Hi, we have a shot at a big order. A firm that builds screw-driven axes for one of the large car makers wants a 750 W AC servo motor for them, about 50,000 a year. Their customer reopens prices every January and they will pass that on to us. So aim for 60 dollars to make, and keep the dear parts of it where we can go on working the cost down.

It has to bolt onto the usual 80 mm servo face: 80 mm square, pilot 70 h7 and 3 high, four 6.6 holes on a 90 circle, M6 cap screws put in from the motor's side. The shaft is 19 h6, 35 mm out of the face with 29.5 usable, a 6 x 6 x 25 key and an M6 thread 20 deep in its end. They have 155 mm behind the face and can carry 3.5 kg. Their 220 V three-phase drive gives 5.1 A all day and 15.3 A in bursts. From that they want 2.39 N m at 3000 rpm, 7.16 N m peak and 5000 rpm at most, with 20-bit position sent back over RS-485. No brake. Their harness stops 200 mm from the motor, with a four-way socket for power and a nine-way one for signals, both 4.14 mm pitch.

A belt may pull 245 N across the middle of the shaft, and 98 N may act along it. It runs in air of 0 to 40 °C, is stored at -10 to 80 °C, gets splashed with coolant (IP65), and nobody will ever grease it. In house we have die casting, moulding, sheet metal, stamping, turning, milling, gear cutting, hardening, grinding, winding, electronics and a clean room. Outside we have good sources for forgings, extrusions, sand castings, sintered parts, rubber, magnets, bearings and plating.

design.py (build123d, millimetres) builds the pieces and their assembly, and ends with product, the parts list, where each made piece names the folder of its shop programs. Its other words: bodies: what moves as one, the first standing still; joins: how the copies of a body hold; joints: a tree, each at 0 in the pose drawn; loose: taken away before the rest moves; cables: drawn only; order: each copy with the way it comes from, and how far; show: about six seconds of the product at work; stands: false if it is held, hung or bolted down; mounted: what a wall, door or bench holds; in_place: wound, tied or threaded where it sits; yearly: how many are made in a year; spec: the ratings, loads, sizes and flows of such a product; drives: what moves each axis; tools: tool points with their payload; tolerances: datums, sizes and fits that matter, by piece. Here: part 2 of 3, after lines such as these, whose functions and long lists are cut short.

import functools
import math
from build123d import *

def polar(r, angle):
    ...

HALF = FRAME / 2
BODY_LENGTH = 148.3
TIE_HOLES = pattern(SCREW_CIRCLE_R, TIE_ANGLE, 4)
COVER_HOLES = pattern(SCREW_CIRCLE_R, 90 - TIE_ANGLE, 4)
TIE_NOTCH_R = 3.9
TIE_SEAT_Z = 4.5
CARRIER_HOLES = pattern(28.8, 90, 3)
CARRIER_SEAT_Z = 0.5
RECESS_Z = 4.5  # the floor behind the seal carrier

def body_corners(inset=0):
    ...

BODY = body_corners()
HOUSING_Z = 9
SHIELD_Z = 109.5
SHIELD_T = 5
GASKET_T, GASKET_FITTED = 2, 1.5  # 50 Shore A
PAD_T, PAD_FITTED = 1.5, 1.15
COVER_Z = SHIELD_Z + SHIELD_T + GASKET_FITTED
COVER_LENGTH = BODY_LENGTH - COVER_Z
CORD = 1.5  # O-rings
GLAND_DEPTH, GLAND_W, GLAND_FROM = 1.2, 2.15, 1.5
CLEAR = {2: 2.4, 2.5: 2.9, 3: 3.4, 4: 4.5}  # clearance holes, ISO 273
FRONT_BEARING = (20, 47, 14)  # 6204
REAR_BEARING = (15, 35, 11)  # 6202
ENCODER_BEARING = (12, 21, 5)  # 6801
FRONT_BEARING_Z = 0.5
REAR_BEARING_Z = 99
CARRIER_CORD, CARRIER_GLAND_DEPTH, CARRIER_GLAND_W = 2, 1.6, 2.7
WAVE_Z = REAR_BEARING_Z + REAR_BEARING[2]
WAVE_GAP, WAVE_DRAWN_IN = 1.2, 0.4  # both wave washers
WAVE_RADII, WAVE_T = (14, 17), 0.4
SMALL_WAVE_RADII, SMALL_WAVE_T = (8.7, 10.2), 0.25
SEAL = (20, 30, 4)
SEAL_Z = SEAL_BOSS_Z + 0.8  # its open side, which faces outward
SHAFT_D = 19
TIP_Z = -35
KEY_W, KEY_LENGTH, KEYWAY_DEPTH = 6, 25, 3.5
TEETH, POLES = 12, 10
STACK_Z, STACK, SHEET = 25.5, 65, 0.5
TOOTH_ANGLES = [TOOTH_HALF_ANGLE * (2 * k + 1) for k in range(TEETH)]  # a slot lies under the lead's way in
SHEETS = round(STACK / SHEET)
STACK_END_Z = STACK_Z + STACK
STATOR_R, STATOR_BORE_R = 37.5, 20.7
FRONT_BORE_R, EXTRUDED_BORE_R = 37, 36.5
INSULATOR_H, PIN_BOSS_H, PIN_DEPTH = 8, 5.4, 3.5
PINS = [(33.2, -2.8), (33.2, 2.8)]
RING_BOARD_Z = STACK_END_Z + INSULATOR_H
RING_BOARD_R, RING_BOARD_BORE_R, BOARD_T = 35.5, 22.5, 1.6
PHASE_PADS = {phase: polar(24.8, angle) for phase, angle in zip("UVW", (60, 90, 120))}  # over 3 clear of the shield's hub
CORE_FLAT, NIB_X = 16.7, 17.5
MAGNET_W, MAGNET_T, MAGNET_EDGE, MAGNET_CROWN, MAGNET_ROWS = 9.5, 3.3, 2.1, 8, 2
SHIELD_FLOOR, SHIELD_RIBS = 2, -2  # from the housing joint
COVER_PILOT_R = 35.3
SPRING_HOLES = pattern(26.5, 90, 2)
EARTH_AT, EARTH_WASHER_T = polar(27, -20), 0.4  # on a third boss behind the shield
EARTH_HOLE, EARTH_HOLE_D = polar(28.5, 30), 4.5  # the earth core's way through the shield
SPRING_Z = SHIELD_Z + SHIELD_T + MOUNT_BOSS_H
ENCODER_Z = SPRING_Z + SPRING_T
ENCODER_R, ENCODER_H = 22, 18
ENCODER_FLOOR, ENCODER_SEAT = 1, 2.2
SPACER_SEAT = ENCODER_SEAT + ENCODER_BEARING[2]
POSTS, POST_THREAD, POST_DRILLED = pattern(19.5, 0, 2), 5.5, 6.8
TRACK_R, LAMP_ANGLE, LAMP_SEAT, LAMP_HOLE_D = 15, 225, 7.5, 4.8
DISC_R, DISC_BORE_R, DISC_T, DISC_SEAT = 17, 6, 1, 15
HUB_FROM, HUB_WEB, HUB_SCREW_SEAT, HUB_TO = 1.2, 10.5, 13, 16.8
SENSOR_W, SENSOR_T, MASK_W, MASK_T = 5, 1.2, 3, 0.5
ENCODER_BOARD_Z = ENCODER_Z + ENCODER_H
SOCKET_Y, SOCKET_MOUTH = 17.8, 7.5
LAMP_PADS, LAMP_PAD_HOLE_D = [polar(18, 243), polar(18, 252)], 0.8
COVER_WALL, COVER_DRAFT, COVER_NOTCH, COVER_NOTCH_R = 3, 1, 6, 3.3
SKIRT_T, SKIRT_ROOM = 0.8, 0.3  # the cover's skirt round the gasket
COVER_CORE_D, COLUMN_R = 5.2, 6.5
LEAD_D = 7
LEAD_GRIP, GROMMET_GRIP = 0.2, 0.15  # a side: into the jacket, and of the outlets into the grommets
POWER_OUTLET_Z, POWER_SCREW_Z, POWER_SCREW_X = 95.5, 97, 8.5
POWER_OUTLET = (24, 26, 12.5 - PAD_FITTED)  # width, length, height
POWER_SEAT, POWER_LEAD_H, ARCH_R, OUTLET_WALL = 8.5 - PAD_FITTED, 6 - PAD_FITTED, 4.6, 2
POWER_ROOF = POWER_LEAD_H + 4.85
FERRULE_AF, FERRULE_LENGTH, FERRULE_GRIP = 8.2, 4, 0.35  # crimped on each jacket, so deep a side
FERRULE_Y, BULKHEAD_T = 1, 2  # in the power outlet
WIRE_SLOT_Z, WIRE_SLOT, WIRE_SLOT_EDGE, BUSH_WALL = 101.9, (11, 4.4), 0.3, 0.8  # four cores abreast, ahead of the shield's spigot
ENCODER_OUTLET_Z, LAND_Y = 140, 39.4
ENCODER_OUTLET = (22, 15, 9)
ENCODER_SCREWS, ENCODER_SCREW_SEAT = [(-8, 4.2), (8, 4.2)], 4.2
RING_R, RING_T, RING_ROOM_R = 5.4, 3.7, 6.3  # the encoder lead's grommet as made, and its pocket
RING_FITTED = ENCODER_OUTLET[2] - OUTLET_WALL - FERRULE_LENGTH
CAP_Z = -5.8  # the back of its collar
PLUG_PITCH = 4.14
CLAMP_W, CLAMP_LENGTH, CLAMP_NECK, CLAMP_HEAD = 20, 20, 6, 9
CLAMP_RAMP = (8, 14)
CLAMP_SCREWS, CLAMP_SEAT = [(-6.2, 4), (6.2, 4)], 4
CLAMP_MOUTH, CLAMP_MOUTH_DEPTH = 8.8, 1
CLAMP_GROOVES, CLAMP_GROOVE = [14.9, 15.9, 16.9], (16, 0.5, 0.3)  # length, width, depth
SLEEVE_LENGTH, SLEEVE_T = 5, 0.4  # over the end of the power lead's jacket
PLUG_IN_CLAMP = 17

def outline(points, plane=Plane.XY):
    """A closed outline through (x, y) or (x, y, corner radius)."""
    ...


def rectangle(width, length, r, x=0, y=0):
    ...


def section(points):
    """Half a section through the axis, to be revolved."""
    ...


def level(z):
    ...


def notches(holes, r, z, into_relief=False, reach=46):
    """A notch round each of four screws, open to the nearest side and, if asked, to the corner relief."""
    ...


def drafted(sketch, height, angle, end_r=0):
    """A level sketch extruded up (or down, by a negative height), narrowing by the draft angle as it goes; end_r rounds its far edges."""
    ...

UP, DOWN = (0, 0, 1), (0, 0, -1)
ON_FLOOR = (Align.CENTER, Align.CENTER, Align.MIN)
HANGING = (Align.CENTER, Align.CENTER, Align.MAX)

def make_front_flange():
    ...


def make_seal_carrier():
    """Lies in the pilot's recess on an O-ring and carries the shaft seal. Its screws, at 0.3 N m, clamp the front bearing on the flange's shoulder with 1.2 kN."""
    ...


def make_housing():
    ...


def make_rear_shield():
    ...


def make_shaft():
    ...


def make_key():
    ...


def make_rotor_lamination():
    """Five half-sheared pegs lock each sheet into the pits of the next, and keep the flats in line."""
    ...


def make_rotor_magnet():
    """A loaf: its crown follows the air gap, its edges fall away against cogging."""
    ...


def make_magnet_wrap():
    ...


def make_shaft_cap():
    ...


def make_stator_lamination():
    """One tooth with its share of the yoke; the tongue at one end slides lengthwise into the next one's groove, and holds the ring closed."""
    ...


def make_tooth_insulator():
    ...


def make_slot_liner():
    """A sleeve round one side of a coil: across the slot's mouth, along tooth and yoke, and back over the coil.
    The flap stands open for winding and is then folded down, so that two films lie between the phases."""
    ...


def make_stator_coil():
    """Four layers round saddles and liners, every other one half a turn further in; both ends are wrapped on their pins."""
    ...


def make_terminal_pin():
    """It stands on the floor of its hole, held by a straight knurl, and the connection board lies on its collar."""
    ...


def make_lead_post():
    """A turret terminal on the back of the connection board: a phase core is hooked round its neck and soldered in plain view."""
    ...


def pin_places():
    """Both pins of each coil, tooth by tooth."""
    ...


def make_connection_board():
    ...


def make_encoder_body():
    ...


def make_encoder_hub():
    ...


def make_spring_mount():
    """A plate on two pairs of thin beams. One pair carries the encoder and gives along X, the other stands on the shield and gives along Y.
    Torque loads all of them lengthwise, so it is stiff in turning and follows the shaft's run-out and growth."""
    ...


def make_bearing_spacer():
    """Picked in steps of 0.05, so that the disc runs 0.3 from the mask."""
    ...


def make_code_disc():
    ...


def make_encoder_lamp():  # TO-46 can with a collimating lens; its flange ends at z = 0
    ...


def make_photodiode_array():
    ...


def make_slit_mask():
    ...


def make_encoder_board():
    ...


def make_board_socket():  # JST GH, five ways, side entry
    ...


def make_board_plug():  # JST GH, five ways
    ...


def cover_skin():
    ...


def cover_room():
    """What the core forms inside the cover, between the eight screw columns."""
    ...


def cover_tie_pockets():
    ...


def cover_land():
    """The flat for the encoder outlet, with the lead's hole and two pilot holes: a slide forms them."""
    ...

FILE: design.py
def make_encoder_cover():
    with BuildPart() as part:
        add(cover_skin())
        # A skirt shields the gasket from jets; with feet round the four screws it sets the squeeze
        with BuildSketch():
            add(outline(BODY))
            add(outline(body_corners(SKIRT_T)), mode=Mode.SUBTRACT)
            add(notches(TIE_HOLES, TIE_NOTCH_R + 0.1, 0, True), mode=Mode.SUBTRACT)
            add(notches(COVER_HOLES, COLUMN_R - 3.1, 0, True))
            add(outline(BODY), mode=Mode.INTERSECT)
            with Locations(COVER_HOLES):
                Circle(COVER_CORE_D / 2, mode=Mode.SUBTRACT)
        extrude(amount=GASKET_FITTED, dir=DOWN)
        add(cover_room(), mode=Mode.SUBTRACT)
        add(cover_tie_pockets(), mode=Mode.SUBTRACT)
        add(drafted(notches(COVER_HOLES, COVER_NOTCH_R, COVER_LENGTH, True), -COVER_NOTCH, COVER_DRAFT), mode=Mode.SUBTRACT)
        with Locations([(x, y, COVER_LENGTH - COVER_NOTCH) for x, y in COVER_HOLES]):
            Cone(CLEAR[3] / 2, CLEAR[3] / 2 + 0.06, 3, align=HANGING, mode=Mode.SUBTRACT)
        add(cover_land(), mode=Mode.SUBTRACT)
    return part.part


def make_cover_gasket():
    with BuildPart() as part:
        with BuildSketch():
            add(outline(body_corners(SKIRT_T + SKIRT_ROOM)))
            add(notches(TIE_HOLES, 3.6, 0, True), mode=Mode.SUBTRACT)
            add(notches(COVER_HOLES, 3.6, 0, True), mode=Mode.SUBTRACT)
            Circle(COVER_PILOT_R + 0.05, mode=Mode.SUBTRACT)
        extrude(amount=GASKET_T)
    return part.part


POWER_SCREWS = [(x, POWER_OUTLET_Z - POWER_SCREW_Z) for x in (-POWER_SCREW_X, POWER_SCREW_X)]
BULKHEAD_Y = FERRULE_Y + FERRULE_LENGTH


def arch(r, y, flare=0.3):
    """A doorway for the lead in the power outlet, upright at y."""
    with BuildSketch(Plane.XZ.offset(-y)) as sketch:
        with Locations((0, POWER_LEAD_H)):
            Circle(r)
        Polygon((-r - flare, 0), (r + flare, 0), (r, POWER_LEAD_H), (-r, POWER_LEAD_H), align=None)
    return sketch.sketch


def power_outlet_skin():
    width, length, height = POWER_OUTLET
    with BuildPart() as part:
        with BuildSketch():
            RectangleRounded(width, length, 1.5)
        with BuildSketch(level(height)):
            with Locations((0, 0.35)):
                RectangleRounded(width - 1.7, length - 1.1, 1.3)
        loft()
        fillet(part.faces().sort_by(Axis.Z)[-1].edges(), 0.8)
    return part.part


def power_outlet_room():
    """From the back: the cores' chamber; the ferrule's pocket, between a stop and a bulkhead, where the screw bosses keep it from turning;
    the grommet's chamber, and the doorway."""
    width, length, height = POWER_OUTLET
    inside, boss, stop = width - 2 * OUTLET_WALL - 1, 10, 1.2
    with BuildPart() as part:
        with BuildSketch(mode=Mode.PRIVATE) as room:
            Rectangle(inside, length - 2 * OUTLET_WALL - 0.4)
            with Locations([(math.copysign(FERRULE_AF / 2 + 0.25 + boss / 2, x), y) for x, y in POWER_SCREWS]):
                Rectangle(boss, 8.6, mode=Mode.SUBTRACT)
            with Locations((0, BULKHEAD_Y + 0.15 + BULKHEAD_T / 2)):
                Rectangle(inside, BULKHEAD_T - 0.3, mode=Mode.SUBTRACT)
            with Locations((0, FERRULE_Y - 0.3 - stop / 2)):
                Rectangle(inside, stop, mode=Mode.SUBTRACT)
            fillet(room.vertices(), 0.5)
        add(drafted(room.sketch, POWER_ROOF, 1))
        extrude(arch(LEAD_D / 2 + 0.05, BULKHEAD_Y + BULKHEAD_T + 1, 0.15), FERRULE_LENGTH + BULKHEAD_T + stop + 2.3, (0, -1, 0))
        extrude(arch(ARCH_R, length / 2 + 1), OUTLET_WALL + 3, (0, -1, 0))
    return part.part


def round_power_screws(width):
    """A notch round each of the outlet's screws, open to its side."""
    with BuildSketch() as sketch:
        with Locations([(x + math.copysign(3, x), y) for x, y in POWER_SCREWS]):
            SlotCenterToCenter(6, width)
    return sketch.sketch


def make_power_outlet():
    width, length, height = POWER_OUTLET
    with BuildPart() as part:
        add(power_outlet_skin())
        # Two feet take the screws' force and set the pad's squeeze
        with BuildSketch():
            add(round_power_screws(4.6))
            Rectangle(width, length, mode=Mode.INTERSECT)
            with Locations(POWER_SCREWS):
                Circle(CLEAR[2.5] / 2, mode=Mode.SUBTRACT)
        extrude(amount=PAD_FITTED, dir=DOWN)
        add(power_outlet_room(), mode=Mode.SUBTRACT)
        extrude(level(POWER_SEAT) * round_power_screws(5.5), height - POWER_SEAT, taper=-3, mode=Mode.SUBTRACT)
        with Locations(POWER_SCREWS):
            Cone(CLEAR[2.5] / 2, CLEAR[2.5] / 2 + 0.1, POWER_SEAT, align=ON_FLOOR, mode=Mode.SUBTRACT)
    return part.part


GROMMET_FRONT, GROMMET_SHOULDER, GROMMET_BACK = POWER_OUTLET[1] / 2 + 0.5, POWER_OUTLET[1] / 2 - OUTLET_WALL - 0.4, BULKHEAD_Y + BULKHEAD_T + 0.3


def make_power_grommet():
    with BuildPart() as part:
        extrude(arch(ARCH_R + GROMMET_GRIP, GROMMET_FRONT), GROMMET_FRONT - GROMMET_SHOULDER, (0, -1, 0))
        # Its block is shut in between the outlet's wall and bulkhead
        with Locations((0, GROMMET_SHOULDER)):
            Box(12.4, GROMMET_SHOULDER - GROMMET_BACK, POWER_ROOF + GROMMET_GRIP, align=(Align.CENTER, Align.MAX, Align.MIN))
        with Locations(Location((0, 0, POWER_LEAD_H), (90, 0, 0))):
            Cylinder(LEAD_D / 2 - LEAD_GRIP, 40, mode=Mode.SUBTRACT)
    return part.part


def make_outlet_pad():
    """Seals the outlet to the housing; its bush lines the slot for the cores."""
    width, length, _ = POWER_OUTLET
    slot = (0, POWER_OUTLET_Z - WIRE_SLOT_Z)
    with BuildPart() as part:
        with BuildSketch():
            RectangleRounded(width, length, 1.5)
            add(round_power_screws(5), mode=Mode.SUBTRACT)
        extrude(amount=PAD_T)
        with BuildSketch():
            with Locations(slot):
                SlotOverall(*WIRE_SLOT)
        extrude(amount=HALF - STATOR_R + 0.3, dir=DOWN)
        with BuildSketch():
            with Locations(slot):
                SlotOverall(*[size - 2 * BUSH_WALL for size in WIRE_SLOT])
        extrude(amount=5, both=True, mode=Mode.SUBTRACT)
    return part.part


def make_lead_ferrule():  # as crimped
    """It bites into the jacket, and takes the lead's pull, push and twist into the outlet."""
    with BuildPart() as part:
        with BuildSketch():
            RegularPolygon(FERRULE_AF / 2, 6, major_radius=False, rotation=30)
            Circle(LEAD_D / 2 - FERRULE_GRIP, mode=Mode.SUBTRACT)
        extrude(amount=FERRULE_LENGTH)
    return part.part


def encoder_outlet_room():
    """The grommet's pocket, the ferrule's six-sided one over it, and two corners cored out."""
    roof = ENCODER_OUTLET[2] - OUTLET_WALL
    with BuildPart() as part:
        Cone(RING_ROOM_R, RING_ROOM_R - 0.1, RING_FITTED, align=ON_FLOOR)
        with BuildSketch(level(RING_FITTED)):
            RegularPolygon(FERRULE_AF / 2 + 0.15, 6, major_radius=False, rotation=30)
        extrude(amount=FERRULE_LENGTH, taper=1)
        with BuildSketch(mode=Mode.PRIVATE) as corners:
            with Locations((0, -2.9)):
                Rectangle(18.8, 6)
            Circle(RING_ROOM_R + 0.9, mode=Mode.SUBTRACT)
            fillet(corners.vertices(), 0.6)
        add(drafted(corners.sketch, roof, 1.5))
    return part.part


def make_encoder_outlet():
    width, length, height = ENCODER_OUTLET
    with BuildPart() as part:
        add(drafted(outline(rectangle(width, length, 1.5)), height, 2.5))
        fillet(part.faces().sort_by(Axis.Z)[-1].edges(), 1)
        add(encoder_outlet_room(), mode=Mode.SUBTRACT)
        with Locations((0, 0, height)):
            Cone(LEAD_D / 2 + 0.05, LEAD_D / 2 + 0.5, OUTLET_WALL, align=HANGING, mode=Mode.SUBTRACT)
        with BuildSketch(level(ENCODER_SCREW_SEAT)):
            with Locations([(x + math.copysign(2.7, x), y + 2.7) for x, y in ENCODER_SCREWS]):
                RectangleRounded(9.9, 9.9, 2.2)
        extrude(amount=height, taper=-1, mode=Mode.SUBTRACT)
        with Locations(ENCODER_SCREWS):
            Cone(1.2, 1.28, ENCODER_SCREW_SEAT, align=ON_FLOOR, mode=Mode.SUBTRACT)
    return part.part


def make_encoder_grommet():
    """Outlet and ferrule squeeze it onto the cover and round the lead."""
    with BuildPart() as part:
        Cylinder(RING_R, RING_T, align=ON_FLOOR)
        Hole(LEAD_D / 2 - LEAD_GRIP)
    return part.part


def make_earth_washer():  # DIN 6798 A 3.2, without its teeth
    with BuildPart() as part:
        revolve(section([(1.6, 0), (3, 0), (3, EARTH_WASHER_T), (1.6, EARTH_WASHER_T)]))
    return part.part


def make_earth_grommet():
    """Shuts the earth core's hole, so that no dust from the winding reaches the encoder."""
    bore, r, wall = 0.9, EARTH_HOLE_D / 2 + 0.05, SHIELD_T - SHIELD_FLOOR
    with BuildPart() as part:
        revolve(section([(bore, -1), (r - 0.3, -1), (r + 0.4, 0), (r, 0), (r, wall), (r + 0.9, wall), (r + 0.9, wall + 1, 0.5), (bore, wall + 1)]))
    return part.part


def make_earth_lug():  # ring terminal for M3 and 0.75 mm2
    with BuildPart() as part:
        with BuildSketch():
            Circle(2.8)
            Rectangle(9, 2.6, align=(Align.MIN, Align.CENTER))
            Circle(1.6, mode=Mode.SUBTRACT)
        extrude(amount=0.7)
        with Locations(Location((7, 0, 1.6), (0, 90, 0))):
            Cylinder(1.6, 4)
            Cylinder(1, 4, mode=Mode.SUBTRACT)
    return part.part


# ---------------------------------------------------------------- plugs

def latching_plug(ways, body, silo):  # without its contacts
    """A square housing along Y from its wire end: a silo for each contact, ears at the back, the latch on +X."""
    side = ways * PLUG_PITCH + 1.6
    with BuildPart() as part:
        with BuildSketch(Plane.XZ):
            RectangleRounded(side, side, 0.5)
        extrude(amount=-body)
        Box(side + 2.4, 1.2, side - 2, align=(Align.CENTER, Align.MIN, Align.CENTER))
        with BuildSketch(Plane.XZ.offset(-body)):
            with GridLocations(PLUG_PITCH, PLUG_PITCH, ways, ways):
                RectangleRounded(3.7, 3.7, 0.6)
        extrude(amount=-silo)
        with BuildSketch(Plane.XZ):
            with GridLocations(PLUG_PITCH, PLUG_PITCH, ways, ways):
                Circle(1.2)
        extrude(amount=-5, mode=Mode.SUBTRACT)
        with BuildSketch(Plane.XZ.offset(-body - silo)):
            with GridLocations(PLUG_PITCH, PLUG_PITCH, ways, ways):
                Circle(1.1)
        extrude(amount=silo - 2, mode=Mode.SUBTRACT)
        latch = [(0, -2.4), (2, -2.4), (2, -8), (3.6, -8), (3.6, -6.4), (3.1, -6.4), (3.1, 6.4, 1), (1.6, 6.4), (0.5, 4), (2, 4), (2, -1), (0, -1)]
        extrude(outline([(side / 2 + x, body + y, *r) for x, y, *r in latch]), 1.8, both=True)
    return part.part


def make_power_plug():
    return latching_plug(2, 10.7, 9)


def make_encoder_plug():
    return latching_plug(3, 14.7, 10)


def make_lead_sleeve():
    with BuildPart() as part:
        Cylinder(LEAD_D / 2 + SLEEVE_T, SLEEVE_LENGTH, align=HANGING)
        Hole(LEAD_D / 2)
    return part.part


def clamp_room():
    """Half the lead's groove with its square mouth, and the hollow for its cores and for the plug's ears."""
    inside, wall = CLAMP_W / 2 - 1.6, 1.9
    with BuildPart() as part:
        side = [(CLAMP_RAMP[0] + 0.4, 0), (CLAMP_LENGTH - 1.7, 0), (CLAMP_LENGTH - 1.75, CLAMP_HEAD - wall), (CLAMP_RAMP[1] + 0.6, CLAMP_HEAD - wall),
                (CLAMP_RAMP[0] + 0.5, CLAMP_NECK - wall)]
        extrude(outline(side, Plane.YZ), inside, both=True)
        add(drafted(outline(rectangle(2 * inside, 60, 1)), CLAMP_HEAD, 1), mode=Mode.INTERSECT)
        add(drafted(outline(rectangle(3 * PLUG_PITCH + 2.5, 6, 0.5, 0, CLAMP_LENGTH)), CLAMP_HEAD - wall, 3))
        with Locations(Location((0, 4, 0), (90, 0, 0))):
            Cylinder(LEAD_D / 2 - LEAD_GRIP, 10)
        add(drafted(outline(rectangle(CLAMP_MOUTH, 2 * CLAMP_MOUTH_DEPTH, 0.6)), CLAMP_MOUTH / 2, 4))
        # Two ribs behind the plug's ears take the force of plugging in
        with Locations([(x, PLUG_IN_CLAMP - 0.7) for x in (-inside, inside)]):
            Box(4.4, 1.2, 2 * CLAMP_HEAD, mode=Mode.SUBTRACT)
        split(bisect_by=Plane.XY)
    return part.part


def make_plug_clamp_half():
    """Each half takes one screw's head and the other's nut."""
    with BuildPart() as part:
        side = [(0, 0), (CLAMP_LENGTH, 0), (CLAMP_LENGTH, CLAMP_HEAD), (CLAMP_RAMP[1], CLAMP_HEAD, 1.5), (CLAMP_RAMP[0], CLAMP_NECK, 1.5), (0, CLAMP_NECK)]
        extrude(outline(side, Plane.YZ), CLAMP_W / 2, both=True)
        add(drafted(outline(rectangle(CLAMP_W, CLAMP_LENGTH, 0.8, 0, CLAMP_LENGTH / 2)), CLAMP_HEAD, 1), mode=Mode.INTERSECT)
        add(clamp_room(), mode=Mode.SUBTRACT)
        with BuildSketch(level(CLAMP_HEAD - 0.5)):
            with Locations((0, CLAMP_LENGTH)):
                Rectangle(13, 4.4)
        extrude(amount=1, mode=Mode.SUBTRACT)
        # Grooves for the fingers
        with Locations([(0, y, CLAMP_HEAD) for y in CLAMP_GROOVES]):
            Box(*CLAMP_GROOVE, align=HANGING, mode=Mode.SUBTRACT)
        with BuildSketch(level(CLAMP_SEAT)):
            with Locations(CLAMP_SCREWS[0]):
                Circle(2.2)
            with Locations(CLAMP_SCREWS[1]):
                RegularPolygon(2.05, 6, major_radius=False, rotation=30)
        extrude(amount=CLAMP_NECK - CLAMP_SEAT + 0.5, taper=-1, mode=Mode.SUBTRACT)
        with Locations(CLAMP_SCREWS):
            Cone(1.1, 1.17, CLAMP_SEAT, align=ON_FLOOR, mode=Mode.SUBTRACT)
    return part.part


# ---------------------------------------------------------------- standard parts

def bearing_ring(size, outer):
    """One ring of a deep groove ball bearing; the row of balls is drawn as a bead of the outer ring, in the inner one's raceway."""
    bore, outside, width = size
    middle, edge, bead = (bore + 0.32 * (outside - bore)) / 2, 0.3 if width < 6 else 0.6, width / 14

    def race(r, play):
        return [(r, width / 2 - 2 * bead), (middle - bead - play, width / 2 - bead), (middle - bead - play, width / 2 + bead), (r, width / 2 + 2 * bead)]

    with BuildPart() as part:
        if outer:
            revolve(section([(outside / 2, width, edge), (outside / 2, 0, edge), (middle + 0.3, 0), (middle + 0.3, width / 2 - 2 * bead), *race(middle + 0.03, -0.03),
                             (middle + 0.3, width / 2 + 2 * bead), (middle + 0.3, width)]))
        else:
            revolve(section([(bore / 2, width, edge), (bore / 2, 0, edge), (middle, 0), *race(middle, 0), (middle, width)]))
    return part.part


def make_shaft_seal():
    """Its closed back lies at z = 0; the open side, with the lip's steep flank, faces the liquid."""
    lip, r, w = SEAL[0] / 2, SEAL[1] / 2 + 0.1, SEAL[2]  # its rubber jacket is oversize
    with BuildPart() as part:
        revolve(section([(lip + 0.5, 0), (r - 0.4, 0), (r, 0.4), (r, w - 0.5), (r - 0.5, w), (r - 1.3, w), (r - 1.3, 1.2), (lip + 1.8, 1.2), (lip + 1.8, w - 0.4),
                         (lip + 0.5, w - 0.4), (lip - 0.3, w - 1.2), (lip + 0.5, 1.2)]))
    return part.part


def wave_washer(radii, t):
    # Three waves; only a part of its free height is drawn
    rise = (WAVE_GAP + WAVE_DRAWN_IN - t) / 2
    rims = [Edge.make_spline([(*polar(r, a), rise * math.cos(math.radians(3 * a))) for a in range(0, 360, 10)], periodic=True) for r in radii]
    with BuildPart() as part:
        add(Solid.extrude(Face.make_surface_from_curves(*rims), (0, 0, t)))
    return part.part


def o_ring(bore, cord=CORD):
    with BuildPart() as part:
        Torus((bore + cord) / 2, cord / 2)
    return part.part


def shank(d, length):
    return [(d / 2, 0), (d / 2, 0.12 * d - length), (0.38 * d, -length), (0, -length)]


def cap_screw(d, length):  # ISO 4762
    head, key = {3: (5.5, 2.5), 4: (7, 3)}[d]
    with BuildPart() as part:
        revolve(section([(0, d), (0.45 * head, d), (head / 2, 0.9 * d), (head / 2, 0), *shank(d, length)]))
        with BuildSketch(level(d)):
            RegularPolygon(key / 2, 6, major_radius=False)
        extrude(amount=-0.55 * d, mode=Mode.SUBTRACT)
    return part.part


def pan_screw(d, length):  # ISO 7045; d 2.2 is the tapping screw ISO 7049
    head, height = {2: (4, 1.6), 2.2: (4.2, 1.8), 2.5: (5, 2.1), 3: (5.6, 2.4)}[d]
    tip = [(d / 2, 0), (d / 2, 0.8 * d - length), (0.2, -length), (0, -length)] if d == 2.2 else shank(d, length)
    with BuildPart() as part:
        revolve(section([(0, height), (head / 2, height, 0.55 * height), (head / 2, 0), *tip]))
        with BuildSketch(level(height)):
            Rectangle(0.55 * head, 0.13 * head)
            Rectangle(0.13 * head, 0.55 * head)
        extrude(amount=-0.55 * height, mode=Mode.SUBTRACT)
    return part.part


def make_clamp_nut():  # ISO 4032 M2
    with BuildPart() as part:
        with BuildSketch():
            RegularPolygon(2, 6, major_radius=False, rotation=30)
            Circle(1, mode=Mode.SUBTRACT)
        extrude(amount=1.6)
    return part.part


# ---------------------------------------------------------------- places

MOTOR = Location(Plane((0, 0, HALF), x_dir=(-1, 0, 0), z_dir=(0, 1, 0)))
OVER = Rot(180, 0, 0)
POWER_TOP = MOTOR * Location((0, HALF + PAD_FITTED, POWER_OUTLET_Z), (-90, 0, 0))
ENCODER_TOP = MOTOR * Location((0, LAND_Y, ENCODER_OUTLET_Z), (-90, 0, 0))
CLAMP = Location((-68.8, -26.5, 22.7), (19, -52, 50))
POWER_PLUG = Location((-90.5, 60.5, PLUG_PITCH + 0.8), (0, 0, -74))
STACK_MIDDLE_Z = STACK_Z + STACK / 2
GLAND_MIDDLE = GLAND_FROM + GLAND_W / 2
EARTH_LUG = MOTOR * Location((*EARTH_AT, SPRING_Z + EARTH_WASHER_T), (0, 0, 85))
JACKET_END = Location((-92.5, 42, 14), (-33, 0, 14))
SOCKET = MOTOR * Pos(0, SOCKET_Y, ENCODER_BOARD_Z + BOARD_T)


def on_axis(z, angle=0):
    return MOTOR * Location((0, 0, z), (0, 0, angle))


def at(holes, z):
    return [MOTOR * Pos(x, y, z) for x, y in holes]


def point(place, x, y, z):
    return [round(v, 2) for v in (place * Pos(x, y, z)).position]


def way(place, x, y, z):
    return [round(v, 3) for v in (place * Pos(x, y, z)).position - place.position]


if __name__ == "__main__":
    stator_sheet, rotor_sheet, magnet = make_stator_lamination(), make_rotor_lamination(), make_rotor_magnet()
    insulator, liner, coil, pin = make_tooth_insulator(), make_slot_liner(), make_stator_coil(), make_terminal_pin()
    small_inner, small_outer = bearing_ring(ENCODER_BEARING, False), bearing_ring(ENCODER_BEARING, True)
    small_bearings = [on_axis(ENCODER_Z + z) for z in (ENCODER_SEAT, SPACER_SEAT + WAVE_GAP)]
    m4x12, m3x6, m2x5 = cap_screw(4, 12), pan_screw(3, 6), pan_screw(2, 5)
    lead_post, ferrule = make_lead_post(), make_lead_ferrule()
    clamp_halves, clamp_half = [CLAMP, CLAMP * Rot(0, 180, 0)], make_plug_clamp_half()
    assembly = Compound(children=[
        on_axis(HOUSING_Z) * make_housing(),  # Housing-1
        on_axis(0) * make_front_flange(),  # Front flange-1
        on_axis(SHIELD_Z) * make_rear_shield(),  # Rear shield-1
        on_axis(HOUSING_Z + GLAND_MIDDLE) * o_ring(2 * (FRONT_BORE_R - CORD)),  # Front O-ring-1
        on_axis(SHIELD_Z - GLAND_MIDDLE) * o_ring(2 * (STATOR_R - CORD)),  # Rear O-ring-1
        *[place * OVER * m4x12 for place in at(TIE_HOLES, TIE_SEAT_Z)],  # Tie screw, thread lock
        *[place * m4x12 for place in at(TIE_HOLES, SHIELD_Z + SHIELD_T)],  # Tie screw, thread lock
        *[on_axis(STACK_Z + SHEET * k, a) * stator_sheet for a in TOOTH_ANGLES for k in range(SHEETS)],  # Stator lamination
        *[on_axis(STACK_MIDDLE_Z, a) * end * Pos(0, 0, STACK / 2) * insulator for a in TOOTH_ANGLES for end in (Rot(), OVER)],  # Tooth insulator
        *[on_axis(STACK_MIDDLE_Z, a) * side * liner for a in TOOTH_ANGLES for side in (Rot(), OVER)],  # Slot liner
        *[on_axis(STACK_MIDDLE_Z, a) * coil for a in TOOTH_ANGLES],  # Stator coil
        *[place * pin for pair in pin_places() for place in at(pair, STACK_END_Z + PIN_BOSS_H - PIN_DEPTH)],  # Terminal pin
        on_axis(RING_BOARD_Z) * make_connection_board(),  # Connection board-1
        *[place * lead_post for place in at(PHASE_PADS.values(), RING_BOARD_Z + BOARD_T)],  # Lead post
        MOTOR * Pos(*EARTH_HOLE, SHIELD_Z + SHIELD_FLOOR) * make_earth_grommet(),  # Earth grommet-1
        EARTH_LUG * Pos(0, 0, -EARTH_WASHER_T) * make_earth_washer(),  # Earth washer-1
        EARTH_LUG * make_earth_lug(),  # Earth lug-1
        EARTH_LUG * Pos(0, 0, 0.7) * m3x6,  # Earth screw-1
        on_axis(0) * make_shaft(),  # Shaft-1
        MOTOR * Location((0, SHAFT_D / 2 - KEYWAY_DEPTH, TIP_Z), (-90, 0, 0)) * make_key(),  # Key-1
        on_axis(CAP_Z) * make_shaft_cap(),  # Shaft cap-1
        *[on_axis(STACK_Z + SHEET * k) * rotor_sheet for k in range(SHEETS)],  # Rotor lamination
        *[on_axis(STACK_Z + STACK / MAGNET_ROWS * row, 360 / POLES * k) * Pos(CORE_FLAT, 0) * magnet for row in range(MAGNET_ROWS) for k in range(POLES)],  # Rotor magnet
        on_axis(STACK_Z) * make_magnet_wrap(),  # Magnet wrap-1
        on_axis(FRONT_BEARING_Z) * bearing_ring(FRONT_BEARING, False),  # Front bearing inner ring-1
        on_axis(FRONT_BEARING_Z) * bearing_ring(FRONT_BEARING, True),  # Front bearing outer ring-1
        on_axis(REAR_BEARING_Z) * bearing_ring(REAR_BEARING, False),  # Rear bearing inner ring-1
        on_axis(REAR_BEARING_Z) * bearing_ring(REAR_BEARING, True),  # Rear bearing outer ring-1
        on_axis(WAVE_Z + (WAVE_GAP - WAVE_T) / 2) * wave_washer(WAVE_RADII, WAVE_T),  # Wave washer-1
        on_axis(RECESS_Z - CARRIER_GLAND_DEPTH / 2) * o_ring(FRONT_BEARING[1], CARRIER_CORD),  # Carrier O-ring-1
        *[place * OVER * pan_screw(3, 10) for place in at(CARRIER_HOLES, CARRIER_SEAT_Z)],  # Carrier screw, thread lock
        on_axis(0) * make_seal_carrier(),  # Seal carrier-1
        on_axis(SEAL_Z + SEAL[2]) * OVER * make_shaft_seal(),  # Shaft seal-1
        on_axis(ENCODER_Z) * make_encoder_body(),  # Encoder body-1
        *[place * small_inner for place in small_bearings],  # Encoder bearing inner ring
        *[place * small_outer for place in small_bearings],  # Encoder bearing outer ring
        on_axis(ENCODER_Z + SPACER_SEAT) * make_bearing_spacer(),  # Bearing spacer-1
        on_axis(ENCODER_Z + SPACER_SEAT + (WAVE_GAP - SMALL_WAVE_T) / 2) * wave_washer(SMALL_WAVE_RADII, SMALL_WAVE_T),  # Encoder wave washer-1
        on_axis(ENCODER_Z) * make_encoder_hub(),  # Encoder hub-1
        on_axis(ENCODER_Z + HUB_SCREW_SEAT) * m4x12,  # Hub screw, thread lock-1
        on_axis(ENCODER_Z + DISC_SEAT) * make_code_disc(),  # Code disc-1
        on_axis(ENCODER_Z + LAMP_SEAT, LAMP_ANGLE) * Location((TRACK_R, 0, 0), (0, 0, 90)) * make_encoder_lamp(),  # Encoder lamp-1
        on_axis(ENCODER_BOARD_Z, LAMP_ANGLE) * Pos(TRACK_R, 0) * make_photodiode_array(),  # Photodiode array-1
        on_axis(ENCODER_BOARD_Z - SENSOR_T, LAMP_ANGLE) * Pos(TRACK_R, 0) * make_slit_mask(),  # Slit mask-1
        on_axis(ENCODER_BOARD_Z) * make_encoder_board(),  # Encoder board-1
        SOCKET * make_board_socket(),  # Board socket-1
        SOCKET * make_board_plug(),  # Board plug-1
        on_axis(SPRING_Z) * make_spring_mount(),  # Spring mount-1
        *[place * OVER * m2x5 for place in at(POSTS, SPRING_Z)],  # Encoder screw, thread lock
        *[place * m2x5 for place in at(POSTS, ENCODER_BOARD_Z + BOARD_T)],  # Encoder screw, thread lock
        *[place * m3x6 for place in at(SPRING_HOLES, ENCODER_Z)],  # Mount screw, thread lock
        on_axis(SHIELD_Z + SHIELD_T) * make_cover_gasket(),  # Cover gasket-1
        on_axis(COVER_Z) * make_encoder_cover(),  # Encoder cover-1
        *[place * cap_screw(3, 35) for place in at(COVER_HOLES, BODY_LENGTH - COVER_NOTCH)],  # Cover screw, thread lock
        POWER_TOP * Pos(0, 0, -PAD_FITTED) * make_outlet_pad(),  # Outlet pad-1
        POWER_TOP * make_power_grommet(),  # Power grommet-1
        POWER_TOP * Location((0, FERRULE_Y, POWER_LEAD_H), (-90, 0, 0)) * ferrule,  # Lead ferrule-1
        POWER_TOP * make_power_outlet(),  # Power outlet-1
        *[POWER_TOP * Pos(x, y, POWER_SEAT) * pan_screw(2.5, 12) for x, y in POWER_SCREWS],  # Power outlet screw, thread lock
        ENCODER_TOP * make_encoder_grommet(),  # Encoder grommet-1
        ENCODER_TOP * Pos(0, 0, RING_FITTED) * ferrule,  # Lead ferrule-2
        ENCODER_TOP * make_encoder_outlet(),  # Encoder outlet-1
        *[ENCODER_TOP * Pos(x, y, ENCODER_SCREW_SEAT) * pan_screw(2.2, 9.5) for x, y in ENCODER_SCREWS],  # Encoder outlet screw
        JACKET_END * Rot(-90, 0, 0) * make_lead_sleeve(),  # Lead sleeve-1
        POWER_PLUG * make_power_plug(),  # Power plug-1
        CLAMP * Pos(0, PLUG_IN_CLAMP) * make_encoder_plug(),  # Encoder plug-1
        *[place * clamp_half for place in clamp_halves],  # Plug clamp half
        *[place * Pos(*CLAMP_SCREWS[0], CLAMP_SEAT) * pan_screw(2, 10) for place in clamp_halves],  # Clamp screw
        *[place * Pos(*CLAMP_SCREWS[1], CLAMP_SEAT) * make_clamp_nut() for place in clamp_halves],  # Clamp nut
    ])


# ---------------------------------------------------------------- the product

def copies(name, count):
    return [f"{name}-{k + 1}" for k in range(count)]


def made(folder, material, finish, **more):
    return {"folder": folder, "material": material, "finish": finish, **more}


def bought(name, material, finish, grams, **more):
    return {"bought": name, "material": material, "finish": finish, "grams": grams, **more}


def put(names, side=None, travel=None):
    return {"put": [names] if isinstance(names, str) else names, **({"from": side, "travel": travel} if side else {})}


FRONT, REAR, ABOVE = [0, -1, 0], [0, 1, 0], [0, 0, 1]

ROTOR_SHEETS, MAGNETS = copies("Rotor lamination", SHEETS), copies("Rotor magnet", POLES * MAGNET_ROWS)
STACKS = [copies("Stator lamination", TEETH * SHEETS)[k * SHEETS:(k + 1) * SHEETS] for k in range(TEETH)]
COILS, TIE_SCREWS, ENCODER_SCREWS_USED = copies("Stator coil", TEETH), copies("Tie screw, thread lock", 8), copies("Encoder screw, thread lock", 4)
LEAD_POSTS = copies("Lead post", len(PHASE_PADS))
SMALL_INNER, SMALL_OUTER = copies("Encoder bearing inner ring", 2), copies("Encoder bearing outer ring", 2)


def pair(name, tooth):
    return copies(name, 2 * TEETH)[2 * tooth:2 * tooth + 2]


def segment_steps(k):
    rear, front = pair("Tooth insulator", k)
    left, right = pair("Slot liner", k)
    tooth = on_axis(0, TOOTH_ANGLES[k])
    return [put(STACKS[k][0]), *[put(sheet, REAR, 3) for sheet in STACKS[k][1:]], put(rear, REAR, 10), put(front, FRONT, 10),
            put(left, way(tooth, 0, 1, 0), 15), put(right, way(tooth, 0, -1, 0), 15), put(pair("Terminal pin", k), REAR, 12),
            {"put": [COILS[k]], "in_place": "wound"}]


def segment_joins(k):
    pins = pair("Terminal pin", k)
    return [*[[a, b, "glue"] for a, b in zip(STACKS[k], STACKS[k][1:])],  # bonding varnish
            *[[sheet, "Housing-1", "glue"] for sheet in (STACKS[k][0], STACKS[k][-1])],
            *[[name, STACKS[k][end], "press"] for name, end in zip(pair("Tooth insulator", k), (-1, 0))],
            *[[COILS[k], name, "tie"] for name in pair("Tooth insulator", k)],
            *[[COILS[k], name, "glue"] for name in pair("Slot liner", k)],  # the impregnating varnish, which is not drawn
            *[[pin, other, how] for pin in pins for other, how in ((pair("Tooth insulator", k)[0], "press"), (COILS[k], "solder"), ("Connection board-1", "solder"))]]


def cable(d, finish, *through):
    return {"d": d, "finish": finish, "through": [["frame", *p] for p in through]}


def on(place, spot, heading=None):
    return [point(place, *spot), *([way(place, *heading)] if heading else [])]


QUARTERS = [(1, -1), (1, 1), (-1, -1), (-1, 1)]
POWER_COLOURS = ["red plastic", "white plastic", "black plastic", "green plastic"]
SIGNAL_COLOURS = ["#7a4a20 plastic", "blue plastic", "#3a8fd0 plastic", "#303860 plastic", "black plastic"]  # the last is the sleeve on the shield's drain wire
CORE_D, SIGNAL_D, LAMP_WIRE_D = 1.9, 1, 0.7
ALONG = (0, 1, 0)
JACKET_Y = FERRULE_Y - 1.5  # where the power lead's jacket ends in its outlet
POWER_LEAD = cable(LEAD_D, "black rubber", on(POWER_TOP, (0, JACKET_Y, POWER_LEAD_H), ALONG), on(POWER_TOP, (0, 26, POWER_LEAD_H), ALONG),
                   [[-3, 35, 84.5]], [[-6, 4, 84]], [[-16, -17, 83]], [[-28, -31, 80]], [[-41, -43, 76]], [[-54, -44, 69]], [[-65, -31, 59.5]],
                   [[-76, -5, 44]], [[-85.5, 20, 28.5]], *[on(JACKET_END, (0, y, 0), ALONG) for y in (-SLEEVE_LENGTH, 0)])
PLUG_CORES = [cable(CORE_D, colour, on(JACKET_END, (1.1 * i, -1, 1.1 * j), ALONG),
                    *[on(POWER_PLUG, (i * PLUG_PITCH / 2, y, j * PLUG_PITCH / 2), ALONG) for y in (0, 4)])
              for colour, (i, j) in zip(POWER_COLOURS, QUARTERS)]


def from_outlet(lane):
    """A core's way from the jacket's end, through the housing's wall and between two terminal pins; the four lie abreast in lanes -3, -1, 1 and 3."""
    height = POWER_LEAD_H + 1.1 * (abs(lane) - 2)
    return [on(POWER_TOP, (math.copysign(1.1, lane), JACKET_Y, height), (0, -1, 0)), on(POWER_TOP, (lane, JACKET_Y - 3.5, height - 0.3)),
            *[on(MOTOR, (lane, y, WIRE_SLOT_Z), (0, -1, 0)) for y in (HALF + 0.5, PINS[0][0] + 0.5)]]


MOTOR_CORES = [*[cable(CORE_D, colour, *from_outlet(lane), on(MOTOR, (x, y, WIRE_SLOT_Z), (x, -6, 0)))
                 for colour, lane, (x, y) in zip(POWER_COLOURS, (1, -1, -3), PHASE_PADS.values())],
               # The earth core is drawn through the shield as that goes on, so that no loop is left inside; it is the longest, and the last to tear
               cable(CORE_D, POWER_COLOURS[3], *from_outlet(3), *[on(MOTOR, (*polar(r, a), SHIELD_Z - z)) for r, a, z in ((29, 76, 5.8), (28.5, 60, 4.6), (28.5, 43, 4.2))],
                     *[on(MOTOR, (*EARTH_HOLE, SHIELD_Z + z), (0, 0, 1)) for z in (SHIELD_FLOOR - 1, SHIELD_T + 1)], *[on(EARTH_LUG, (x, 0, 1.6), (-1, 0, 0)) for x in (10, 6)])]
ENCODER_LEAD = cable(LEAD_D, "black rubber", on(ENCODER_TOP, (0, 0, -3), (0, 0, 1)), on(ENCODER_TOP, (0, 0, 8.6), (0, 0, 1)),
                     [[5, 132, 94.8]], [[12, 117, 95]], [[13, 96, 96.6]], [[7, 54, 93.8]], [[-3, 26, 92]], [[-15, 5, 89]], [[-28, -10, 82.5]], [[-38, -30.5, 75.5]],
                     [[-45, -42, 64.5]], [[-52, -46.5, 49]], [[-59.5, -40.5, 33.5]], on(CLAMP, (0, 0, 0), ALONG), on(CLAMP, (0, 10, 0), ALONG))
SIGNAL_WAYS = [(-1, -1), (0, -1), (-1, 1), (0, 1), (1, 1)]  # of the nine: 5 V, 0 V, data +, data -, shield; they go to the socket's pins 1 to 5, from +X
# A loop behind the encoder lets the cover be drawn off while the plug is in: (place, heading)
SERVICE_LOOP = [((-0.5, 31, -6.3), -100), ((-5, 21, -4.7), -115), ((-7, 9, -4.7), -70), ((4, 2, -4.7), 10), ((15, 14, -5.3), 90), ((8, 28, -9), 170)]
SIGNAL_CORES = [wire for k, (colour, (i, j)) in enumerate(zip(SIGNAL_COLOURS, SIGNAL_WAYS)) for wire in (
    cable(SIGNAL_D, colour, on(ENCODER_TOP, (1.05 * (2 - k), 0, -2.5), (0, 0, -1)),
          *[on(on_axis(BODY_LENGTH) * Location(spot, (0, 0, heading)), (0, 1.1 * (2 - k), 0)) for spot, heading in SERVICE_LOOP], on(SOCKET, (1.25 * (2 - k), 4.9, 2.1), (0, -1, 0))),
    cable(SIGNAL_D, colour, on(CLAMP, (1.5 * i, 9.5, 1.5 * j), ALONG),
          *[on(CLAMP, (i * PLUG_PITCH, PLUG_IN_CLAMP + y, j * PLUG_PITCH), ALONG) for y in (0, 4)]))]
LAMP = on_axis(ENCODER_Z, LAMP_ANGLE)
LAMP_WIRES = [cable(LAMP_WIRE_D, colour, on(LAMP, (TRACK_R, side, LAMP_SEAT - 2.7), (0, 0, -1)),
                    *[on(LAMP, (x, 0.6 * side, ENCODER_FLOOR + 1.3), (1, 0, 0)) for x in (TRACK_R + 2.6, ENCODER_R - 0.5)],
                    on(LAMP, (ENCODER_R + 2.5, side + 1, 6), (0, 0, 1)),
                    on(LAMP, (ENCODER_R + 1.5, side + 6, ENCODER_H + 2), (0, 0, 1)), on(on_axis(ENCODER_BOARD_Z), (1.13 * x, 1.13 * y, BOARD_T + 3.5)),
                    on(on_axis(ENCODER_BOARD_Z), (x, y, BOARD_T), (0, 0, -1)))
              for colour, side, (x, y) in zip(("black plastic", "red plastic"), (-1.25, 1.25), LAMP_PADS)]

product = {
    "name": "AC servo motor 750 W",
    "yearly": 50000,
    "pieces": {
        "Housing": made("housing", "aluminium 6063-T6", "black paint"),
        "Front flange": made("front_flange", "aluminium A380", "aluminium", inside="black paint"),  # its cast sides are black too
        "Seal carrier": made("seal_carrier", "aluminium A380", "black paint"),
        "Rear shield": made("rear_shield", "aluminium A380", "black paint"),
        "Shaft": made("shaft", "steel C45", "steel"),
        "Shaft cap": made("shaft_cap", "LDPE", "#1482c0 plastic", flexible=True),
        "Rotor lamination": made("rotor_lamination", "electrical steel M400-50A", "steel"),
        "Stator lamination": made("stator_lamination", "electrical steel M400-50A", "steel"),
        "Tooth insulator": made("tooth_insulator", "PBT-GF30 V0", "#e6dcc0 plastic"),
        "Slot liner": made("slot_liner", "PET", "white plastic", flexible=True),  # oriented polyester film, class B
        "Connection board": made("connection_board", "FR4", "green plastic"),
        "Encoder body": made("encoder_body", "aluminium A380", "aluminium"),
        "Encoder hub": made("encoder_hub", "stainless steel 303", "stainless steel"),
        "Encoder board": made("encoder_board", "FR4", "green plastic"),  # runs near 100 C: all in the encoder is rated for 105 C, the board's chips for 125 C
        "Spring mount": made("spring_mount", "stainless spring steel 301", "stainless steel", flexible=True),
        "Encoder cover": made("encoder_cover", "PBT-GF30", "black plastic"),
        "Cover gasket": made("cover_gasket", "rubber NBR", "black rubber"),
        "Power outlet": made("power_outlet", "PA6-GF30 V0", "black plastic"),
        "Power grommet": made("power_grommet", "rubber NBR", "black rubber"),
        "Outlet pad": made("outlet_pad", "rubber NBR", "black rubber"),
        "Encoder outlet": made("encoder_outlet", "PA6-GF30 V0", "black plastic"),
        "Encoder grommet": made("encoder_grommet", "rubber NBR", "black rubber"),
        "Plug clamp half": made("plug_clamp_half", "PA6-GF30", "black plastic"),
        # Wire and tape are bought on the reel, and wound in place
        "Stator coil": bought("enamelled copper winding wire 0.85 mm, grade 2, 27 turns", "copper", "copper", 22.2),
        "Terminal pin": bought("tinned terminal pin 1 x 8.5 with collar, shank knurled to 1.14", "brass C260", "tin", 0.06),
        "Lead post": bought("tinned turret terminal 1.3 x 5.6", "brass C360", "tin", 0.08),
        "Lead ferrule": bought("hexagon crimp ferrule 8.2 x 4, strain relief for a 7 mm cable", "brass C260", "nickel", 0.9),
        "Lead sleeve": bought("heat-shrink sleeve 9 to 4.5, 5 long", "rubber", "black rubber", 0.05),
        "Rotor magnet": bought("neodymium loaf magnet N42SH 32.5 x 9.5 x 3.3", "neodymium", "nickel", 6.9),
        "Magnet wrap": bought("resin-bonded glass banding tape 0.2 mm", "glass fibre", "#d8cf9e plastic", 2.8),
        "Key": bought("parallel key DIN 6885 6 h9 x 6 x 25, one end round", "steel C45", "steel", 6.9),
        # Order 6204-2Z/C3, 6202-2Z/C3 and 6801-2Z: two shields, filled for life with polyurea grease for 150 C, of low outgassing in the encoder
        "Front bearing inner ring": {"bought": "BEARING 6204"},
        "Front bearing outer ring": {"bought": "BEARING 6204"},
        "Rear bearing inner ring": {"bought": "BEARING 6202"},
        "Rear bearing outer ring": {"bought": "BEARING 6202"},
        "Encoder bearing inner ring": {"bought": "BEARING 6801"},
        "Encoder bearing outer ring": {"bought": "BEARING 6801"},
        "Wave washer": bought("wave spring washer 34 x 28 x 0.4 for a 35 mm bearing, 2.4 high, 65 N at 1.2", "spring steel", "blackened steel", 0.9, flexible=True),
        "Encoder wave washer": bought("wave spring washer 20.4 x 17.4 x 0.25 for a 21 mm bearing, 1.8 high, 18 N at 1.2", "spring steel", "blackened steel", 0.18, flexible=True),
        "Bearing spacer": bought("ground inner ring spacer 12 x 14.5 x 1.2, from a set of 0.9 to 1.5", "steel C45", "steel", 0.5),
        "Shaft seal": bought("radial shaft seal 20 x 30 x 4 NBR", "rubber NBR", "black rubber", 3),
        "Front O-ring": {"bought": "ORING 71x1.5"},
        "Rear O-ring": {"bought": "ORING 72x1.5"},
        "Carrier O-ring": {"bought": "ORING 47x2"},
        "Code disc": bought("chromium-on-glass encoder disc 34 x 12 x 1: 512 lines, index, three pole tracks and a centring circle", "glass", "clear", 2),
        "Slit mask": bought("chromium-on-glass slit mask 3 x 3 x 0.5", "glass", "clear", 0.01),
        "Photodiode array": bought("encoder photodiode array with sine and cosine amplifiers, 3.3 V, QFN 5 x 5", "epoxy", "black plastic", 0.07),
        "Encoder lamp": bought("infrared encoder LED 850 nm 20 mA, TO-46 with collimating lens, parallel beam 4.3 across", "steel", "nickel", 0.3),
        "Board socket": bought("JST GH socket SM05B-GHS-TB, 5 ways", "PA6", "white plastic", 0.2),
        "Board plug": bought("JST GH plug GHR-05V-S, 5 ways", "PA6", "white plastic", 0.15),
        "Earth grommet": bought("push-in grommet 1.8 for a 4.5 hole in a 3 mm wall", "rubber NBR", "black rubber", 0.1),
        "Earth washer": bought("serrated lock washer DIN 6798 A 3.2", "spring steel", "zinc steel", 0.05),
        "Earth lug": bought("ring terminal M3 for 0.75 mm2", "copper", "tin", 0.35),
        "Power plug": bought("latching plug, 4 ways, 4.14 pitch, 600 V 9 A, with contacts", "PA6", "black plastic", 2.5),
        "Encoder plug": bought("latching plug, 9 ways, 4.14 pitch, with contacts", "PA6", "black plastic", 4.5),
        "Tie screw, thread lock": {"bought": "ISO4762 M4x12", "finish": "blackened steel"},
        "Hub screw, thread lock": {"bought": "ISO4762 M4x12", "finish": "blackened steel"},
        "Cover screw, thread lock": {"bought": "ISO4762 M3x35", "finish": "blackened steel"},
        "Carrier screw, thread lock": {"bought": "ISO7045 M3x10", "finish": "blackened steel"},
        "Earth screw": {"bought": "ISO7045 M3x6"},
        "Mount screw, thread lock": {"bought": "ISO7045 M3x6"},
        "Encoder screw, thread lock": {"bought": "ISO7045 M2x5"},
        "Power outlet screw, thread lock": {"bought": "ISO7045 M2.5x12", "finish": "blackened steel"},  # the thread lock also seals their holes through the wall
        "Encoder outlet screw": {"bought": "TAPPING 2.2x9.5", "finish": "blackened steel"},
        "Clamp screw": {"bought": "ISO7045 M2x10", "finish": "blackened steel"},
        "Clamp nut": {"bought": "ISO4032 M2", "finish": "blackened steel"},
    },
    "bodies": {
        "frame": ["Housing-1"],
        "rotor": ["Shaft-1", "Key-1", *ROTOR_SHEETS, *MAGNETS, "Magnet wrap-1", "Front bearing inner ring-1", "Rear bearing inner ring-1",
                  *SMALL_INNER, "Bearing spacer-1", "Encoder hub-1", "Hub screw, thread lock-1", "Code disc-1"],
        "cap": ["Shaft cap-1"],
    },
    "joins": [
        *[join for k in range(TEETH) for join in segment_joins(k)],
        *[[post, "Connection board-1", "solder"] for post in LEAD_POSTS],
        *[[a, b, "press"] for a, b in zip(ROTOR_SHEETS, ROTOR_SHEETS[1:])],  # interlocked in the die
        *[[sheet, "Shaft-1", "press"] for sheet in ROTOR_SHEETS],
        *[[name, ROTOR_SHEETS[(k // POLES * 2 + 1) * SHEETS // (2 * MAGNET_ROWS)], "magnet"] for k, name in enumerate(MAGNETS)],
        *[["Magnet wrap-1", name, "glue"] for name in MAGNETS],
        ["Key-1", "Shaft-1", "press"],  # tight between the keyway's two flanks, not all round
        ["Front bearing inner ring-1", "Shaft-1", "press"],
        ["Rear bearing inner ring-1", "Shaft-1", "press"],
        ["Front bearing outer ring-1", "Front flange-1", "glue"],  # retaining compound takes up its play; the seal carrier clamps it
        ["Shaft seal-1", "Seal carrier-1", "press"],
        # The compound cures while the wave washer parts the outer rings: the pair stands back to back, without play
        *[[ring, "Encoder hub-1", "glue"] for ring in SMALL_INNER],
        *[[ring, "Encoder body-1", "glue"] for ring in SMALL_OUTER],
        ["Code disc-1", "Encoder hub-1", "glue"],
        ["Encoder lamp-1", "Encoder body-1", "glue"],
        ["Photodiode array-1", "Encoder board-1", "solder"],
        ["Slit mask-1", "Photodiode array-1", "glue"],
        ["Board socket-1", "Encoder board-1", "solder"],
        ["Board plug-1", "Board socket-1", "press"],  # it latches, and lets go when its tab is pressed
    ],
    "joints": [
        {"name": "shaft", "type": "hinge", "on": "frame", "moves": "rotor", "at": [0, 0, HALF], "axis": FRONT},
        # The cap grips the shaft, not the frame; it is pulled off before the motor runs, and doesn't turn with it
        {"name": "cap", "type": "slide", "on": "frame", "moves": "cap", "at": [0, CAP_Z, HALF], "axis": FRONT, "range": [0, 45], "loose": True},
    ],
    "drives": [{"joint": "shaft", "by": ["Stator coil-1", "Rotor magnet-1"], "rated": 2.39, "peak": 7.16, "speed": 5000 * 6, "brake": False}],
    "tools": [{"on": "Shaft-1", "at": [0, TIP_Z / 2, HALF], "payload_kg": 25}],
    # Supplies, both from the separate 750 W drive, which also holds the fuse, the overload trip, the dynamic brake and the stop circuit:
    #   U, V, W: 220 V three-phase, 5.1 A rated, 15.3 A peak: power plug, 0.75 mm2 cores, lead posts, connection board, terminal pins, coils in star.
    #   Earth: power plug, green core, ring lug and serrated washer behind the rear shield; the tie screws carry it on to housing and flange.
    #   5 V, 0.1 A: encoder plug, shielded lead, board plug, encoder board; its 3.3 V regulator feeds processor, transceiver.
    #   Position, motor data and overheating go back to the drive on the lead's RS-485 pair. There is no brake and no fan.
    "cables": [POWER_LEAD, *PLUG_CORES, *MOTOR_CORES, ENCODER_LEAD, *SIGNAL_CORES, *LAMP_WIRES],
    "order": [
        *[{"group": f"segment {k + 1}", "steps": segment_steps(k)} for k in range(TEETH)],
        {"group": "connections", "steps": [put("Connection board-1"), put(LEAD_POSTS, REAR, 8)]},
        {"group": "stator", "steps": [put("@segment 1"), *[put(f"@segment {k + 1}", REAR, 85) for k in range(1, TEETH)], put("@connections", REAR, 10)]},
        {"group": "seal", "steps": [put("Seal carrier-1"), put("Shaft seal-1", REAR, 12)]},
        {"group": "flange", "steps": [put("Front flange-1"), put(["Front bearing inner ring-1", "Front bearing outer ring-1"], FRONT, 25), put("Front O-ring-1", REAR, 15)]},
        {"group": "rotor core", "steps": [put(ROTOR_SHEETS[0]), *[put(sheet, REAR, 3) for sheet in ROTOR_SHEETS[1:]]]},
        # The rotor is balanced with putty once it is wrapped; the putty is not drawn
        {"group": "rotor", "steps": [
            put("Shaft-1"), put("@rotor core", REAR, 105),
            *[put(MAGNETS[row * POLES:(row + 1) * POLES], REAR, 70) for row in range(MAGNET_ROWS)], {"put": ["Magnet wrap-1"], "in_place": "wound"},
            put(["Rear bearing inner ring-1", "Rear bearing outer ring-1"], REAR, 35), put("@flange", FRONT, 60)]},
        {"group": "shield", "steps": [put("Rear shield-1"), put("Earth grommet-1", REAR, 10), put("Rear O-ring-1", FRONT, 15), put("Wave washer-1", FRONT, 20)]},
        {"group": "encoder board", "steps": [put("Encoder board-1"), put("Board socket-1", REAR, 8), put("Photodiode array-1", FRONT, 5), put("Slit mask-1", FRONT, 5)]},
        {"group": "encoder", "steps": [
            put("Encoder body-1"), put([SMALL_INNER[0], SMALL_OUTER[0]], REAR, 20), put("Bearing spacer-1", REAR, 15), put("Encoder wave washer-1", REAR, 15),
            put([SMALL_INNER[1], SMALL_OUTER[1]], REAR, 20), put("Encoder hub-1", REAR, 20),
            put("Encoder lamp-1", FRONT, 15), put("Code disc-1", REAR, 8), put("@encoder board", REAR, 8), put(ENCODER_SCREWS_USED[2:], REAR, 10),
            put("Spring mount-1", FRONT, 8), put(ENCODER_SCREWS_USED[:2], FRONT, 10)]},
        {"group": "encoder plug", "steps": [
            put("Plug clamp half-2"), put("Encoder plug-1", way(CLAMP, 0, 0, 1), 20), put("Plug clamp half-1", way(CLAMP, 0, 0, 1), 15),
            put("Clamp nut-2", way(CLAMP, 0, 0, -1), 8), put("Clamp screw-1", way(CLAMP, 0, 0, 1), 15),
            put("Clamp nut-1", way(CLAMP, 0, 0, 1), 8), put("Clamp screw-2", way(CLAMP, 0, 0, -1), 15)]},
        # The housing is heated for the stator. The phase cores are soldered to the lead posts while the back is still open.
        put("Housing-1"), put("@stator", REAR, 100),
        put("Outlet pad-1", ABOVE, 15), put("Power grommet-1", ABOVE, 15), put("Lead ferrule-1", ABOVE, 15), put("Power outlet-1", ABOVE, 20),
        put(copies("Power outlet screw, thread lock", 2), ABOVE, 20),
        put("@rotor", FRONT, 125), put(TIE_SCREWS[:4], FRONT, 25), put("@shield", REAR, 35), put(TIE_SCREWS[4:], REAR, 20),
        put("Earth washer-1", REAR, 15), put("Earth lug-1", REAR, 15), put("Earth screw-1", REAR, 15),
        # The seal goes over the keyway and the shoulder on a fitting sleeve
        put("Carrier O-ring-1", FRONT, 45), put("@seal", FRONT, 45), put(copies("Carrier screw, thread lock", 3), FRONT, 25), put("Key-1", ABOVE, 45),
